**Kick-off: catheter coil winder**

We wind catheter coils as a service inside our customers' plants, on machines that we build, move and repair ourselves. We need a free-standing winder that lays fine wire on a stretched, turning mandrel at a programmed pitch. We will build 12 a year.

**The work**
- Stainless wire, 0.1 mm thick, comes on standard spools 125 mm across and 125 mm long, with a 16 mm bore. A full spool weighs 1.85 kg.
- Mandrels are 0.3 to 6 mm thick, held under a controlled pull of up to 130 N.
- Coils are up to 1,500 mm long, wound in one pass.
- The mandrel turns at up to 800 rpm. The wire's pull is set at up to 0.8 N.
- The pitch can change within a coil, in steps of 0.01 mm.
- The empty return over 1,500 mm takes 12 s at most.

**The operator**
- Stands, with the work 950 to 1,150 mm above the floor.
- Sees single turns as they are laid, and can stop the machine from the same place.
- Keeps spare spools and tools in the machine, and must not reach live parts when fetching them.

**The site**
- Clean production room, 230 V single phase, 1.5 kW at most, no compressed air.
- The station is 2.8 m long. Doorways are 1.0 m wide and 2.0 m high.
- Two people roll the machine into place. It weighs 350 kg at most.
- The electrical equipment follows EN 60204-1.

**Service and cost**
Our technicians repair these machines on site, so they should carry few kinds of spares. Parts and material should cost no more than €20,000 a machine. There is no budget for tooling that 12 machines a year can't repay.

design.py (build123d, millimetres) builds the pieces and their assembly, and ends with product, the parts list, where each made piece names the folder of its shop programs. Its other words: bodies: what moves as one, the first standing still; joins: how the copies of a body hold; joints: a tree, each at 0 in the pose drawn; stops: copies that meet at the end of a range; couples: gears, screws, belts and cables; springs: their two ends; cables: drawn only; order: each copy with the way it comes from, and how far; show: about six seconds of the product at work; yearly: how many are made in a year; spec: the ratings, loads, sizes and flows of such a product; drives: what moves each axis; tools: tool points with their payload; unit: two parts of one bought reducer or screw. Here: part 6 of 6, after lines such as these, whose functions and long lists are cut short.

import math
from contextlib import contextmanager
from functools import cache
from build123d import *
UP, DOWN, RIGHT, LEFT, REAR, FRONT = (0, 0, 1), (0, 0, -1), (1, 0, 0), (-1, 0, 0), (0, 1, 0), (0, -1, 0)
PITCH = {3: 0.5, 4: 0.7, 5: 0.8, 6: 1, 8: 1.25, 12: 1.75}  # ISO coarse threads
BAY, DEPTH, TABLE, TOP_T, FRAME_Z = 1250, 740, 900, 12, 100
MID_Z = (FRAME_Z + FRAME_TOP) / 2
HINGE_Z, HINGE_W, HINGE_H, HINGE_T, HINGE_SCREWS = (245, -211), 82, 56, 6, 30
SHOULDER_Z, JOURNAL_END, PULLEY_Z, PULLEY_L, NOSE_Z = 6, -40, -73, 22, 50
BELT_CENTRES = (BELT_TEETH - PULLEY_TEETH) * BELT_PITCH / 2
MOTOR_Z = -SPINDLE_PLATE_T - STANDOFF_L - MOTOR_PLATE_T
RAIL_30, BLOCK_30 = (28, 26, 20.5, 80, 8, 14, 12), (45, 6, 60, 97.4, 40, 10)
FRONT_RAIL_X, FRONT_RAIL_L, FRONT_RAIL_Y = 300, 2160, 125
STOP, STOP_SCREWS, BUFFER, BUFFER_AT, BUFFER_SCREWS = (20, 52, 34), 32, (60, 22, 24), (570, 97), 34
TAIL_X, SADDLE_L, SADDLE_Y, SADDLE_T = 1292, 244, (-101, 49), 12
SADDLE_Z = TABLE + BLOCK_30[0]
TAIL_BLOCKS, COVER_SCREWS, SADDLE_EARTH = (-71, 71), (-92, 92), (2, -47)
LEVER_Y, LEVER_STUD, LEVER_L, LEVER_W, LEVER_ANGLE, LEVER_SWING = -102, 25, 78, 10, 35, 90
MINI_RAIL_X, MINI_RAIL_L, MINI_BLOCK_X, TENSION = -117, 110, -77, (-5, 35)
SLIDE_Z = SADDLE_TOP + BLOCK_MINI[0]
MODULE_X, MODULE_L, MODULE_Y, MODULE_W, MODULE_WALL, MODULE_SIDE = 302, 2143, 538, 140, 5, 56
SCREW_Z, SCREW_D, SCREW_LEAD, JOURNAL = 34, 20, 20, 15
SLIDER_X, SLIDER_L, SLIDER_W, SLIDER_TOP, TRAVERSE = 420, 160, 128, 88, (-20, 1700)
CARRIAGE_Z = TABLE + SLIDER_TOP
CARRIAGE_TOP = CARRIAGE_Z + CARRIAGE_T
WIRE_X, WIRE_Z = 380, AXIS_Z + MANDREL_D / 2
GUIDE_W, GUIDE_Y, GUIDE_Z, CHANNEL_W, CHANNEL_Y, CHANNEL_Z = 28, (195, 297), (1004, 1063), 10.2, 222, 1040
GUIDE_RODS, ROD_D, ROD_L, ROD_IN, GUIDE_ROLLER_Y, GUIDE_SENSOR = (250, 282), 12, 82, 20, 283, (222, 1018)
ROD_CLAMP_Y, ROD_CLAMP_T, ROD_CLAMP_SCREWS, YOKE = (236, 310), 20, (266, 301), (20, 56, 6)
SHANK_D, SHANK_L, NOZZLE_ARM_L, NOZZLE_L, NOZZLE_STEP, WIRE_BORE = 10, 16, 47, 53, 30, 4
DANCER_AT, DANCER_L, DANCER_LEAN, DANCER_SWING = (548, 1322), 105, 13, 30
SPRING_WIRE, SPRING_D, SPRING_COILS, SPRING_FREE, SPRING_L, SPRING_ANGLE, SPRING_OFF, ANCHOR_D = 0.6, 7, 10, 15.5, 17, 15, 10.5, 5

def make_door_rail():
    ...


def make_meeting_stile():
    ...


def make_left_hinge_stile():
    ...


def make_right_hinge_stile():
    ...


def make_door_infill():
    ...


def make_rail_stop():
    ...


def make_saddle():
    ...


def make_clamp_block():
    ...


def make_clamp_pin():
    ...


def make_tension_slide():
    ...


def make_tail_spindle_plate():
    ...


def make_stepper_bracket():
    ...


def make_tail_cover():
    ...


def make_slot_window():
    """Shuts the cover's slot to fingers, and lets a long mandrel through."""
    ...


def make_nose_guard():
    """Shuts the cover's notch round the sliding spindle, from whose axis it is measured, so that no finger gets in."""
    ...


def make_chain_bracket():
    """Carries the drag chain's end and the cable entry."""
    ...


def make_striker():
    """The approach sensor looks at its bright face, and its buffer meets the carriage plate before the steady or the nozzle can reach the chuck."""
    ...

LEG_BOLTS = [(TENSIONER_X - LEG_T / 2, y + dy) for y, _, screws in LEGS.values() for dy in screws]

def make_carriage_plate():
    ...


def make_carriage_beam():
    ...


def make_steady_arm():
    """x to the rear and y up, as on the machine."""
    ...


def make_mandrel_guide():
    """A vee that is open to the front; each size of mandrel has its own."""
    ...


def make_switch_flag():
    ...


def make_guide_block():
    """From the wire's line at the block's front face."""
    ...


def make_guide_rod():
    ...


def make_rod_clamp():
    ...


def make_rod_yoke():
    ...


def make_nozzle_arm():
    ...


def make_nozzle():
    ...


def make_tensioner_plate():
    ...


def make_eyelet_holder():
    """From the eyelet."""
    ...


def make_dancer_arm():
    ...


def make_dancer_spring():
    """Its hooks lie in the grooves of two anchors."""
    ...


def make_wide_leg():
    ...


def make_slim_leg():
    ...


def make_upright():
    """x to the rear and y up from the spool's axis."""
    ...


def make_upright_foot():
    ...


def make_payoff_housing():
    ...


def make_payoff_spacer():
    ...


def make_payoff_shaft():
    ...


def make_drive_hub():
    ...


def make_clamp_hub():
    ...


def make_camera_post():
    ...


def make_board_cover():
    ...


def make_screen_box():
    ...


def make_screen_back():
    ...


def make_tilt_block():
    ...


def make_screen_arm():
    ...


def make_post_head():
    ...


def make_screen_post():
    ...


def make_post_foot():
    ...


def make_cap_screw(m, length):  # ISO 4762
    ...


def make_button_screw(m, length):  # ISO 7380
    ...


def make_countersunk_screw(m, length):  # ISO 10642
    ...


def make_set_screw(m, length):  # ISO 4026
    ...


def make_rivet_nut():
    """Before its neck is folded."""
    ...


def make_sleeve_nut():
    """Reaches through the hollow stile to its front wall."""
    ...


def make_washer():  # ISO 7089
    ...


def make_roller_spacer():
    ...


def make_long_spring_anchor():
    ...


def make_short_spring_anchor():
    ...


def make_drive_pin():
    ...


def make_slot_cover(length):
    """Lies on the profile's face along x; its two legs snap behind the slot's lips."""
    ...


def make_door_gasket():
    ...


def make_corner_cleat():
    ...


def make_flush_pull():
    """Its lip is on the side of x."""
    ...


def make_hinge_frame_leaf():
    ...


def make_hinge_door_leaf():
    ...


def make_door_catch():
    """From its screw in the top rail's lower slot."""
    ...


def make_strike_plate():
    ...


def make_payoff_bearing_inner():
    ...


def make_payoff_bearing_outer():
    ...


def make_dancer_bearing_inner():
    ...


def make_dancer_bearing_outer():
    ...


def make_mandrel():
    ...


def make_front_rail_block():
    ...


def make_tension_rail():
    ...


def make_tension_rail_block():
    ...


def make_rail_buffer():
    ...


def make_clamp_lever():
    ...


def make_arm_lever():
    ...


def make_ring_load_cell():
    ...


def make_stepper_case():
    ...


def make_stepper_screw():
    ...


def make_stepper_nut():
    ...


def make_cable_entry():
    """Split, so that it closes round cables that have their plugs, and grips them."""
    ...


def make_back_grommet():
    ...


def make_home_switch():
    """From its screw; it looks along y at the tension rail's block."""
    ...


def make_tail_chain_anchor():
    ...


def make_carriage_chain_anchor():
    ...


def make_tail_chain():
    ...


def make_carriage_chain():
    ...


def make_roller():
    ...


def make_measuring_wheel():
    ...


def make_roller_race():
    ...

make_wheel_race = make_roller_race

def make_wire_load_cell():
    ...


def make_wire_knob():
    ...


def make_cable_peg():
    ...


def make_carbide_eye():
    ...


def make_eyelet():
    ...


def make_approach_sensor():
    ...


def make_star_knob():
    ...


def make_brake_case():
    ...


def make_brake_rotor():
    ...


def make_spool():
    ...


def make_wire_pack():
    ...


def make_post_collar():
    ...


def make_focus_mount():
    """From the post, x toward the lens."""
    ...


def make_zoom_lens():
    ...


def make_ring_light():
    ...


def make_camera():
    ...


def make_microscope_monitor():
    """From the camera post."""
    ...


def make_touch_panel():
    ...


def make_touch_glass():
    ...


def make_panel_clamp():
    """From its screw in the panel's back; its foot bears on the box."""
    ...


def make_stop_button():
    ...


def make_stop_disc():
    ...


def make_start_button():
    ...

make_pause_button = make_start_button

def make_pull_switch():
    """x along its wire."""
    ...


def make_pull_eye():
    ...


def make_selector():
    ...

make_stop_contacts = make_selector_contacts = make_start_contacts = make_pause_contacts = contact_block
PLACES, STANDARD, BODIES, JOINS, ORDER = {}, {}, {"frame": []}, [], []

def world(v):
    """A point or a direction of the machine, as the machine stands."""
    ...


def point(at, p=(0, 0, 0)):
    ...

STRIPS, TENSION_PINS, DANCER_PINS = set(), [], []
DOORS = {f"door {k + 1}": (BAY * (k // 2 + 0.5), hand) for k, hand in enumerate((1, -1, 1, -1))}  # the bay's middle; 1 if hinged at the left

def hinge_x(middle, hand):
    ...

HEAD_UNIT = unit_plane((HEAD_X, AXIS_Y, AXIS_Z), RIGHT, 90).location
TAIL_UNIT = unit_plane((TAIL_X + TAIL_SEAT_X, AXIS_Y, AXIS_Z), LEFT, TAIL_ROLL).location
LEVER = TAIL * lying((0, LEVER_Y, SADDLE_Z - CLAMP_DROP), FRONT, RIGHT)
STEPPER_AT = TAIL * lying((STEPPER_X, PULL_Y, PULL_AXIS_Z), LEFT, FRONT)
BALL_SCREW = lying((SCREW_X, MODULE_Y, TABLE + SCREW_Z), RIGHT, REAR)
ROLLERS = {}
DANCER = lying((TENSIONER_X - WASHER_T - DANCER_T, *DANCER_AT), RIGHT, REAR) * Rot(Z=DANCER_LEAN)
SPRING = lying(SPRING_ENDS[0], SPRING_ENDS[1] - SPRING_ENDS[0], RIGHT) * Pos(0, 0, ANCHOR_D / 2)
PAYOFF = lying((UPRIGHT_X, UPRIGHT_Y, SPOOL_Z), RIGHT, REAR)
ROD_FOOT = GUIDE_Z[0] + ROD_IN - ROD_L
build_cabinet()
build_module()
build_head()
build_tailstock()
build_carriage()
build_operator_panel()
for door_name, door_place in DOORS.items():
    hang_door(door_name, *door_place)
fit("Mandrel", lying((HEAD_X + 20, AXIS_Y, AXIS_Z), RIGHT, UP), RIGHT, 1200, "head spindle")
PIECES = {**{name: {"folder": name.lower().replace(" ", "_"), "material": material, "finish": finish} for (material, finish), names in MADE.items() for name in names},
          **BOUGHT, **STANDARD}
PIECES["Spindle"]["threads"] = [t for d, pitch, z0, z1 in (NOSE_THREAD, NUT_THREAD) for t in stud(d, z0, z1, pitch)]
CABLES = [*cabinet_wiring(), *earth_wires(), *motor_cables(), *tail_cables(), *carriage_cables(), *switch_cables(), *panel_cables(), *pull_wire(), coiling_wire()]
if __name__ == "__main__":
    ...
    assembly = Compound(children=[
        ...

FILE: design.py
        PLACES["Saddle"][0] * make_saddle(),  # Saddle-1
        *[at * make_front_rail_block() for at in PLACES["Front rail block"]],  # Front rail block
        PLACES["Clamp block"][0] * make_clamp_block(),  # Clamp block-1
        PLACES["Clamp pin"][0] * make_clamp_pin(),  # Clamp pin-1
        PLACES["Clamp lever"][0] * make_clamp_lever(),  # Clamp lever-1
        PLACES["Tension rail"][0] * make_tension_rail(),  # Tension rail-1
        *[at * make_home_switch() for at in PLACES["Home switch"]],  # Home switch
        PLACES["Tension rail block"][0] * make_tension_rail_block(),  # Tension rail block-1
        PLACES["Tail spindle plate"][0] * make_tail_spindle_plate(),  # Tail spindle plate-1
        PLACES["Tension slide"][0] * make_tension_slide(),  # Tension slide-1
        PLACES["Ring load cell"][0] * make_ring_load_cell(),  # Ring load cell-1
        PLACES["Stepper nut"][0] * make_stepper_nut(),  # Stepper nut-1
        PLACES["Stepper bracket"][0] * make_stepper_bracket(),  # Stepper bracket-1
        PLACES["Stepper case"][0] * make_stepper_case(),  # Stepper case-1
        PLACES["Stepper screw"][0] * make_stepper_screw(),  # Stepper screw-1
        PLACES["Nose guard"][0] * make_nose_guard(),  # Nose guard-1
        PLACES["Chain bracket"][0] * make_chain_bracket(),  # Chain bracket-1
        PLACES["Striker"][0] * make_striker(),  # Striker-1
        PLACES["Cable entry"][0] * make_cable_entry(),  # Cable entry-1
        PLACES["Tail cover"][0] * make_tail_cover(),  # Tail cover-1
        PLACES["Slot window"][0] * make_slot_window(),  # Slot window-1
        PLACES["Rail stop"][0] * make_rail_stop(),  # Rail stop-1
        PLACES["Rail buffer"][0] * make_rail_buffer(),  # Rail buffer-1
        PLACES["Tail chain anchor"][0] * make_tail_chain_anchor(),  # Tail chain anchor-1
        PLACES["Tail chain"][0] * make_tail_chain(),  # Tail chain-1
        PLACES["Carriage plate"][0] * make_carriage_plate(),  # Carriage plate-1

        PLACES["Switch flag"][0] * make_switch_flag(),  # Switch flag-1
        *[at * make_cable_peg() for at in PLACES["Cable peg"]],  # Cable peg
        PLACES["Carriage beam"][0] * make_carriage_beam(),  # Carriage beam-1
        PLACES["Rod clamp"][0] * make_rod_clamp(),  # Rod clamp-1
        PLACES["Guide block"][0] * make_guide_block(),  # Guide block-1
        *[at * make_guide_rod() for at in PLACES["Guide rod"]],  # Guide rod
        *[at * make_roller_race() for at in PLACES["Roller race"]],  # Roller race
        *[at * make_roller() for at in PLACES["Roller"]],  # Roller
        PLACES["Nozzle arm"][0] * make_nozzle_arm(),  # Nozzle arm-1
        PLACES["Nozzle"][0] * make_nozzle(),  # Nozzle-1
        PLACES["Carbide eye"][0] * make_carbide_eye(),  # Carbide eye-1
        PLACES["Approach sensor"][0] * make_approach_sensor(),  # Approach sensor-1
        PLACES["Rod yoke"][0] * make_rod_yoke(),  # Rod yoke-1
        *[at * make_star_knob() for at in PLACES["Star knob"]],  # Star knob
        PLACES["Steady arm"][0] * make_steady_arm(),  # Steady arm-1
        PLACES["Mandrel guide"][0] * make_mandrel_guide(),  # Mandrel guide-1
        PLACES["Tensioner plate"][0] * make_tensioner_plate(),  # Tensioner plate-1
        PLACES["Wide leg"][0] * make_wide_leg(),  # Wide leg-1
        PLACES["Slim leg"][0] * make_slim_leg(),  # Slim leg-1
        PLACES["Wire load cell"][0] * make_wire_load_cell(),  # Wire load cell-1
        PLACES["Wheel race"][0] * make_wheel_race(),  # Wheel race-1
        PLACES["Measuring wheel"][0] * make_measuring_wheel(),  # Measuring wheel-1
        PLACES["Wire knob"][0] * make_wire_knob(),  # Wire knob-1
        PLACES["Eyelet holder"][0] * make_eyelet_holder(),  # Eyelet holder-1
        PLACES["Eyelet"][0] * make_eyelet(),  # Eyelet-1
        PLACES["Long spring anchor"][0] * make_long_spring_anchor(),  # Long spring anchor-1
        PLACES["Washer"][0] * make_washer(),  # Washer-1
        PLACES["Dancer arm"][0] * make_dancer_arm(),  # Dancer arm-1
        PLACES["Dancer bearing inner"][0] * make_dancer_bearing_inner(),  # Dancer bearing inner-1
        PLACES["Dancer bearing outer"][0] * make_dancer_bearing_outer(),  # Dancer bearing outer-1
        PLACES["Short spring anchor"][0] * make_short_spring_anchor(),  # Short spring anchor-1
        PLACES["Roller spacer"][0] * make_roller_spacer(),  # Roller spacer-1
        PLACES["Dancer spring"][0] * make_dancer_spring(),  # Dancer spring-1
        PLACES["Upright"][0] * make_upright(),  # Upright-1
        PLACES["Upright foot"][0] * make_upright_foot(),  # Upright foot-1
        PLACES["Payoff housing"][0] * make_payoff_housing(),  # Payoff housing-1
        *[at * make_payoff_bearing_inner() for at in PLACES["Payoff bearing inner"]],  # Payoff bearing inner
        *[at * make_payoff_bearing_outer() for at in PLACES["Payoff bearing outer"]],  # Payoff bearing outer
        PLACES["Payoff spacer"][0] * make_payoff_spacer(),  # Payoff spacer-1
        PLACES["Brake case"][0] * make_brake_case(),  # Brake case-1
        PLACES["Brake rotor"][0] * make_brake_rotor(),  # Brake rotor-1
        PLACES["Payoff shaft"][0] * make_payoff_shaft(),  # Payoff shaft-1
        PLACES["Drive hub"][0] * make_drive_hub(),  # Drive hub-1
        PLACES["Drive pin"][0] * make_drive_pin(),  # Drive pin-1
        PLACES["Camera post"][0] * make_camera_post(),  # Camera post-1
        PLACES["Board cover"][0] * make_board_cover(),  # Board cover-1
        PLACES["Carriage chain anchor"][0] * make_carriage_chain_anchor(),  # Carriage chain anchor-1
        PLACES["Carriage chain"][0] * make_carriage_chain(),  # Carriage chain-1
        *[at * make_post_collar() for at in PLACES["Post collar"]],  # Post collar
        PLACES["Focus mount"][0] * make_focus_mount(),  # Focus mount-1
        PLACES["Zoom lens"][0] * make_zoom_lens(),  # Zoom lens-1
        PLACES["Ring light"][0] * make_ring_light(),  # Ring light-1
        PLACES["Camera"][0] * make_camera(),  # Camera-1
        PLACES["Microscope monitor"][0] * make_microscope_monitor(),  # Microscope monitor-1
        PLACES["Spool"][0] * make_spool(),  # Spool-1
        PLACES["Wire pack"][0] * make_wire_pack(),  # Wire pack-1
        PLACES["Clamp hub"][0] * make_clamp_hub(),  # Clamp hub-1
        PLACES["Post foot"][0] * make_post_foot(),  # Post foot-1
        PLACES["Screen post"][0] * make_screen_post(),  # Screen post-1
        PLACES["Post head"][0] * make_post_head(),  # Post head-1
        PLACES["Screen arm"][0] * make_screen_arm(),  # Screen arm-1
        PLACES["Arm lever"][0] * make_arm_lever(),  # Arm lever-1
        PLACES["Screen box"][0] * make_screen_box(),  # Screen box-1
        PLACES["Touch panel"][0] * make_touch_panel(),  # Touch panel-1
        PLACES["Touch glass"][0] * make_touch_glass(),  # Touch glass-1
        *[at * make_panel_clamp() for at in PLACES["Panel clamp"]],  # Panel clamp
        PLACES["Stop disc"][0] * make_stop_disc(),  # Stop disc-1
        PLACES["Pull switch"][0] * make_pull_switch(),  # Pull switch-1
        PLACES["Pull eye"][0] * make_pull_eye(),  # Pull eye-1
        PLACES["Stop button"][0] * make_stop_button(),  # Stop button-1
        PLACES["Stop contacts"][0] * make_stop_contacts(),  # Stop contacts-1
        PLACES["Selector"][0] * make_selector(),  # Selector-1
        PLACES["Selector contacts"][0] * make_selector_contacts(),  # Selector contacts-1
        PLACES["Start button"][0] * make_start_button(),  # Start button-1
        PLACES["Start contacts"][0] * make_start_contacts(),  # Start contacts-1
        PLACES["Pause button"][0] * make_pause_button(),  # Pause button-1
        PLACES["Pause contacts"][0] * make_pause_contacts(),  # Pause contacts-1
        PLACES["Screen back"][0] * make_screen_back(),  # Screen back-1
        PLACES["Back grommet"][0] * make_back_grommet(),  # Back grommet-1
        PLACES["Tilt block"][0] * make_tilt_block(),  # Tilt block-1
        *[at * make_door_catch() for at in PLACES["Door catch"]],  # Door catch
        *[at * make_door_rail() for at in PLACES["Door rail"]],  # Door rail
        *[at * make_corner_cleat() for at in PLACES["Corner cleat"]],  # Corner cleat
        *[at * make_left_hinge_stile() for at in PLACES["Left hinge stile"]],  # Left hinge stile
        *[at * make_meeting_stile() for at in PLACES["Meeting stile"]],  # Meeting stile
        *[at * make_door_infill() for at in PLACES["Door infill"]],  # Door infill
        *[at * make_door_gasket() for at in PLACES["Door gasket"]],  # Door gasket
        *[at * make_rivet_nut() for at in PLACES["Rivet nut"]],  # Rivet nut
        *[at * make_flush_pull() for at in PLACES["Flush pull"]],  # Flush pull
        *[at * make_strike_plate() for at in PLACES["Strike plate"]],  # Strike plate
        *[at * make_hinge_frame_leaf() for at in PLACES["Hinge frame leaf"]],  # Hinge frame leaf
        *[at * make_hinge_door_leaf() for at in PLACES["Hinge door leaf"]],  # Hinge door leaf
        *[at * make_sleeve_nut() for at in PLACES["Sleeve nut"]],  # Sleeve nut
        *[at * make_right_hinge_stile() for at in PLACES["Right hinge stile"]],  # Right hinge stile
        PLACES["Mandrel"][0] * make_mandrel(),  # Mandrel-1
        PLACES["Slot cover 36"][0] * make_slot_cover(36),  # Slot cover 36-1
        *[at * make_slot_cover(71) for at in PLACES["Slot cover 71"]],  # Slot cover 71
        *[at * make_slot_cover(105) for at in PLACES["Slot cover 105"]],  # Slot cover 105
        PLACES["Slot cover 314"][0] * make_slot_cover(314),  # Slot cover 314-1
        *[at * make_slot_cover(400) for at in PLACES["Slot cover 400"]],  # Slot cover 400
        PLACES["Slot cover 586"][0] * make_slot_cover(586),  # Slot cover 586-1
        *[at * make_slot_cover(640) for at in PLACES["Slot cover 640"]],  # Slot cover 640
        *[at * make_slot_cover(688) for at in PLACES["Slot cover 688"]],  # Slot cover 688
        *[at * make_slot_cover(1180) for at in PLACES["Slot cover 1180"]],  # Slot cover 1180
        *[at * make_button_screw(3, 8) for at in PLACES["Button screw M3x8"]],  # Button screw M3x8
        *[at * make_button_screw(4, 6) for at in PLACES["Button screw M4x6"]],  # Button screw M4x6
        *[at * make_button_screw(4, 8) for at in PLACES["Button screw M4x8"]],  # Button screw M4x8
        *[at * make_button_screw(4, 10) for at in PLACES["Button screw M4x10"]],  # Button screw M4x10
        *[at * make_button_screw(4, 12) for at in PLACES["Button screw M4x12"]],  # Button screw M4x12
        *[at * make_button_screw(4, 16) for at in PLACES["Button screw M4x16"]],  # Button screw M4x16
        *[at * make_button_screw(4, 45) for at in PLACES["Button screw M4x45"]],  # Button screw M4x45
        *[at * make_button_screw(6, 10) for at in PLACES["Button screw M6x10"]],  # Button screw M6x10
        *[at * make_button_screw(6, 12) for at in PLACES["Button screw M6x12"]],  # Button screw M6x12
        *[at * make_button_screw(6, 16) for at in PLACES["Button screw M6x16"]],  # Button screw M6x16
        *[at * make_button_screw(8, 20) for at in PLACES["Button screw M8x20"]],  # Button screw M8x20
        *[at * make_cap_screw(3, 8) for at in PLACES["Cap screw M3x8"]],  # Cap screw M3x8
        *[at * make_cap_screw(3, 12) for at in PLACES["Cap screw M3x12"]],  # Cap screw M3x12
        *[at * make_cap_screw(3, 16) for at in PLACES["Cap screw M3x16"]],  # Cap screw M3x16
        *[at * make_cap_screw(4, 8) for at in PLACES["Cap screw M4x8"]],  # Cap screw M4x8
        *[at * make_cap_screw(4, 10) for at in PLACES["Cap screw M4x10"]],  # Cap screw M4x10
        PLACES["Cap screw M4x12"][0] * make_cap_screw(4, 12),  # Cap screw M4x12-1
        *[at * make_cap_screw(4, 16) for at in PLACES["Cap screw M4x16"]],  # Cap screw M4x16
        *[at * make_cap_screw(4, 20) for at in PLACES["Cap screw M4x20"]],  # Cap screw M4x20
        *[at * make_cap_screw(4, 25) for at in PLACES["Cap screw M4x25"]],  # Cap screw M4x25
        *[at * make_cap_screw(4, 35) for at in PLACES["Cap screw M4x35"]],  # Cap screw M4x35
        *[at * make_cap_screw(4, 45) for at in PLACES["Cap screw M4x45"]],  # Cap screw M4x45
        *[at * make_cap_screw(5, 12) for at in PLACES["Cap screw M5x12"]],  # Cap screw M5x12
        *[at * make_cap_screw(5, 16) for at in PLACES["Cap screw M5x16"]],  # Cap screw M5x16
        *[at * make_cap_screw(5, 20) for at in PLACES["Cap screw M5x20"]],  # Cap screw M5x20
        *[at * make_cap_screw(5, 100) for at in PLACES["Cap screw M5x100"]],  # Cap screw M5x100
        *[at * make_cap_screw(6, 16) for at in PLACES["Cap screw M6x16"]],  # Cap screw M6x16
        *[at * make_cap_screw(6, 20) for at in PLACES["Cap screw M6x20"]],  # Cap screw M6x20
        *[at * make_cap_screw(6, 25) for at in PLACES["Cap screw M6x25"]],  # Cap screw M6x25
        *[at * make_cap_screw(6, 35) for at in PLACES["Cap screw M6x35"]],  # Cap screw M6x35
        *[at * make_cap_screw(6, 50) for at in PLACES["Cap screw M6x50"]],  # Cap screw M6x50
        *[at * make_cap_screw(8, 20) for at in PLACES["Cap screw M8x20"]],  # Cap screw M8x20
        *[at * make_cap_screw(8, 25) for at in PLACES["Cap screw M8x25"]],  # Cap screw M8x25
        *[at * make_cap_screw(8, 30) for at in PLACES["Cap screw M8x30"]],  # Cap screw M8x30
        *[at * make_countersunk_screw(3, 12) for at in PLACES["Countersunk screw M3x12"]],  # Countersunk screw M3x12
        *[at * make_countersunk_screw(3, 16) for at in PLACES["Countersunk screw M3x16"]],  # Countersunk screw M3x16
        *[at * make_countersunk_screw(3, 20) for at in PLACES["Countersunk screw M3x20"]],  # Countersunk screw M3x20
        *[at * make_countersunk_screw(4, 16) for at in PLACES["Countersunk screw M4x16"]],  # Countersunk screw M4x16
        *[at * make_countersunk_screw(4, 20) for at in PLACES["Countersunk screw M4x20"]],  # Countersunk screw M4x20
        *[at * make_countersunk_screw(4, 25) for at in PLACES["Countersunk screw M4x25"]],  # Countersunk screw M4x25
        *[at * make_countersunk_screw(5, 20) for at in PLACES["Countersunk screw M5x20"]],  # Countersunk screw M5x20
        *[at * make_countersunk_screw(5, 25) for at in PLACES["Countersunk screw M5x25"]],  # Countersunk screw M5x25
        *[at * make_countersunk_screw(6, 12) for at in PLACES["Countersunk screw M6x12"]],  # Countersunk screw M6x12
        *[at * make_countersunk_screw(6, 16) for at in PLACES["Countersunk screw M6x16"]],  # Countersunk screw M6x16
        *[at * make_countersunk_screw(6, 20) for at in PLACES["Countersunk screw M6x20"]],  # Countersunk screw M6x20
        *[at * make_countersunk_screw(6, 25) for at in PLACES["Countersunk screw M6x25"]],  # Countersunk screw M6x25
        *[at * make_countersunk_screw(8, 20) for at in PLACES["Countersunk screw M8x20"]],  # Countersunk screw M8x20
        PLACES["Set screw M4x5"][0] * make_set_screw(4, 5),  # Set screw M4x5-1
        *[at * make_set_screw(4, 6) for at in PLACES["Set screw M4x6"]],  # Set screw M4x6
        PLACES["Set screw M4x8"][0] * make_set_screw(4, 8),  # Set screw M4x8-1
        *[at * make_set_screw(4, 10) for at in PLACES["Set screw M4x10"]],  # Set screw M4x10
        PLACES["Set screw M5x6"][0] * make_set_screw(5, 6),  # Set screw M5x6-1
        *[at * make_set_screw(5, 10) for at in PLACES["Set screw M5x10"]],  # Set screw M5x10
        PLACES["Set screw M5x16"][0] * make_set_screw(5, 16),  # Set screw M5x16-1
        *[at * make_set_screw(6, 6) for at in PLACES["Set screw M6x6"]],  # Set screw M6x6
        *[at * make_set_screw(6, 8) for at in PLACES["Set screw M6x8"]],  # Set screw M6x8
    ])


def hinge(name, on, at, axis=RIGHT, **more):
    return {"name": name, "type": "hinge", "on": on, "moves": name, "at": world(at), "axis": world(axis), **more}


def slide(name, on, moves, at, travel, axis=RIGHT, **more):
    return {"name": name, "type": "slide", "on": on, "moves": moves, "at": world(at), "axis": world(axis), "range": [round(t, 2) for t in travel], **more}


BLOCK_REACH = TAIL_BLOCKS[1] + BLOCK_30[3] / 2
TAIL_TRAVEL = BUFFER_AT[0] + BUFFER[0] / 2 - TAIL_X + BLOCK_REACH, FRONT_RAIL_X + FRONT_RAIL_L - TAIL_X - BLOCK_REACH
GUIDE_TRAVEL = CARRIAGE_TOP - GUIDE_Z[0], CARRIAGE_Z - ROD_CLAMP_T - ROD_FOOT
SERVO_RATED, SERVO_PEAK = 1.27, 3.8  # N m
SCREW_GAIN = 2 * math.pi * 0.9 / SCREW_LEAD * 1000  # N at the carriage for 1 N m
WINDING = {"head spindle": 3600, "tail spindle": 3600, "payoff": 740, "measuring wheel": -1470, "inlet roller": 3680, "outlet roller": -3680, "dancer roller": 3680,
           "guide roller": -3680}

product = {
    "name": "Catheter coil winder",
    "yearly": 12,
    "pieces": PIECES,
    "bodies": BODIES,
    "joins": JOINS,
    "joints": [
        # The whole stroke is free with the tailstock at the far end. Short of that, the approach sensor stops the carriage 22 before the striker's buffer,
        # and so does a broken lead; the buffer meets the carriage plate 8 before the steady would meet the chuck.
        slide("traverse", "frame", "carriage", (SLIDER_X, MODULE_Y, TABLE + SCREW_Z), TRAVERSE, after={"clamp lever": LEVER_SWING, "tailstock": round(TAIL_TRAVEL[1], 2)}),
        hinge("ball screw", "frame", point(BALL_SCREW)),
        hinge("head spindle", "frame", point(HEAD_UNIT)),
        hinge("head rotor", "frame", point(HEAD_UNIT, (BELT_CENTRES, 0, MOTOR_Z))),
        slide("tailstock", "frame", "saddle", (TAIL_X, FRONT_RAIL_Y, SADDLE_Z), TAIL_TRAVEL, after={"clamp lever": LEVER_SWING}, holds_by=["Clamp pin-1", "Front rail-1"]),
        {**hinge("clamp lever", "saddle", point(LEVER), FRONT), "type": "screw", "pitch": PITCH[8], "range": [0, LEVER_SWING]},
        slide("tension", "saddle", "tension slide", (TAIL_X + MINI_BLOCK_X, FRONT_RAIL_Y, SLIDE_Z), TENSION),
        hinge("tension screw", "saddle", point(STEPPER_AT)),
        hinge("tail spindle", "tension slide", point(TAIL_UNIT)),
        hinge("tail rotor", "tension slide", point(TAIL_UNIT, (BELT_CENTRES, 0, MOTOR_Z))),
        slide("guide height", "carriage", "guide", (WIRE_X, GUIDE_RODS[1], CARRIAGE_Z), GUIDE_TRAVEL, UP, holds_by=["Star knob-1", "Guide rod-2"]),
        hinge("payoff", "carriage", point(PAYOFF), holds_by=["Brake rotor-1", "Brake case-1"]),
        hinge("dancer", "carriage", point(DANCER), range=[0, DANCER_SWING]),
        *[hinge(name, on, at) for name, (on, at) in ROLLERS.items()],
        *[hinge(name, "frame", (hinge_x(middle, hand), -HINGE_T, MID_Z), (0, 0, -hand), range=[0, 180]) for name, (middle, hand) in DOORS.items()],
    ],
    "stops": [{"joint": "tailstock", "at": round(at, 2), "between": [f"Front rail block-{k}", stop]} for at, k, stop in zip(TAIL_TRAVEL, (1, 2), ("Rail buffer-1", "Rail stop-1"))]
             + [{"joint": "guide height", "at": at, "between": pair} for at, pair in zip(GUIDE_TRAVEL, (["Guide block-1", "Carriage plate-1"], ["Rod yoke-1", "Rod clamp-1"]))]
             + [{"joint": "tension", "at": at, "between": ["Tension rail block-1", pin]} for at, pin in zip(TENSION, TENSION_PINS)]
             + [{"joint": "dancer", "at": at, "between": ["Dancer arm-1", pin]} for at, pin in zip((0, DANCER_SWING), DANCER_PINS)]
             + [{"joint": "clamp lever", "at": LEVER_SWING, "between": ["Clamp lever-1", "Clamp block-1"]}]
             + [{"joint": name, "at": 0, "between": [f"Strike plate-{k}", f"Door catch-{k}"]} for k, name in enumerate(DOORS, 1)],
    "springs": [{"copy": "Dancer spring-1", "from": ["carriage", world(point(SPRING))], "to": ["dancer", world(point(SPRING, (0, 0, SPRING_L)))]}],
    "couples": [
        {"follows": "head rotor", "drive": "head spindle", "between": ["Motor pulley-1", "Pulley-1"], "belt": "Timing belt-1"},
        {"follows": "tail rotor", "drive": "tail spindle", "between": ["Motor pulley-2", "Pulley-2"], "belt": "Timing belt-2"},
        {"follows": "ball screw", "drive": "traverse", "ratio": -360 / SCREW_LEAD, "between": ["Ball screw-1", "Ball nut-1"], "unit": True},
        {"follows": "tension screw", "drive": "tension", "ratio": -360 / 2, "between": ["Stepper screw-1", "Stepper nut-1"], "unit": True},
    ],
    "drives": [
        {"joint": "traverse", "by": ["Servo case-1", "Servo shaft-1"], "rated": round(SERVO_RATED * SCREW_GAIN), "peak": round(SERVO_PEAK * SCREW_GAIN), "speed": 150},
        {"joint": "head spindle", "by": ["Servo case-2", "Servo shaft-2"], "rated": SERVO_RATED, "peak": SERVO_PEAK, "speed": 5400},
        {"joint": "tail spindle", "by": ["Servo case-3", "Servo shaft-3"], "rated": SERVO_RATED, "peak": SERVO_PEAK, "speed": 5400},
        {"joint": "tension", "by": ["Stepper case-1", "Stepper screw-1"], "rated": 130, "peak": 200, "speed": 5},
    ],
    "tools": [{"on": "Collet nut-1", "at": world(point(HEAD_UNIT, (0, 0, NOSE_Z))), "payload_kg": 0.5},
              {"on": "Nozzle-1", "at": world((WIRE_X, GUIDE_Y[0] - NOZZLE_ARM_L - NOZZLE_L, WIRE_Z)), "payload_kg": 1.85}],  # the carriage's load: a full spool
    "cables": CABLES,
    "order": ORDER,
    "show": [
        {"move": {"tension": 4, "dancer": 16}, "seconds": 0.6},
        {"move": {"traverse": 640, **WINDING}, "seconds": 3, "steady": True},
        {"move": {"tension": 30, "dancer": 0, "clamp lever": LEVER_SWING}, "seconds": 0.6},
        {"move": {"tailstock": 600, "traverse": 1020}, "seconds": 1.4},
        {"move": {"tailstock": 0, "traverse": 0, "tension": 0}, "seconds": 1.6},
        {"move": {"clamp lever": 0}, "seconds": 0.4},
    ],
    "spec": {"grams": 265000, "volts": 230, "watts": 1500,
             "loads": [{"on": "Collet nut-1", "newtons": 130, "way": world(RIGHT)}, {"on": "Collet nut-2", "newtons": 130, "way": world(LEFT)}]},
}
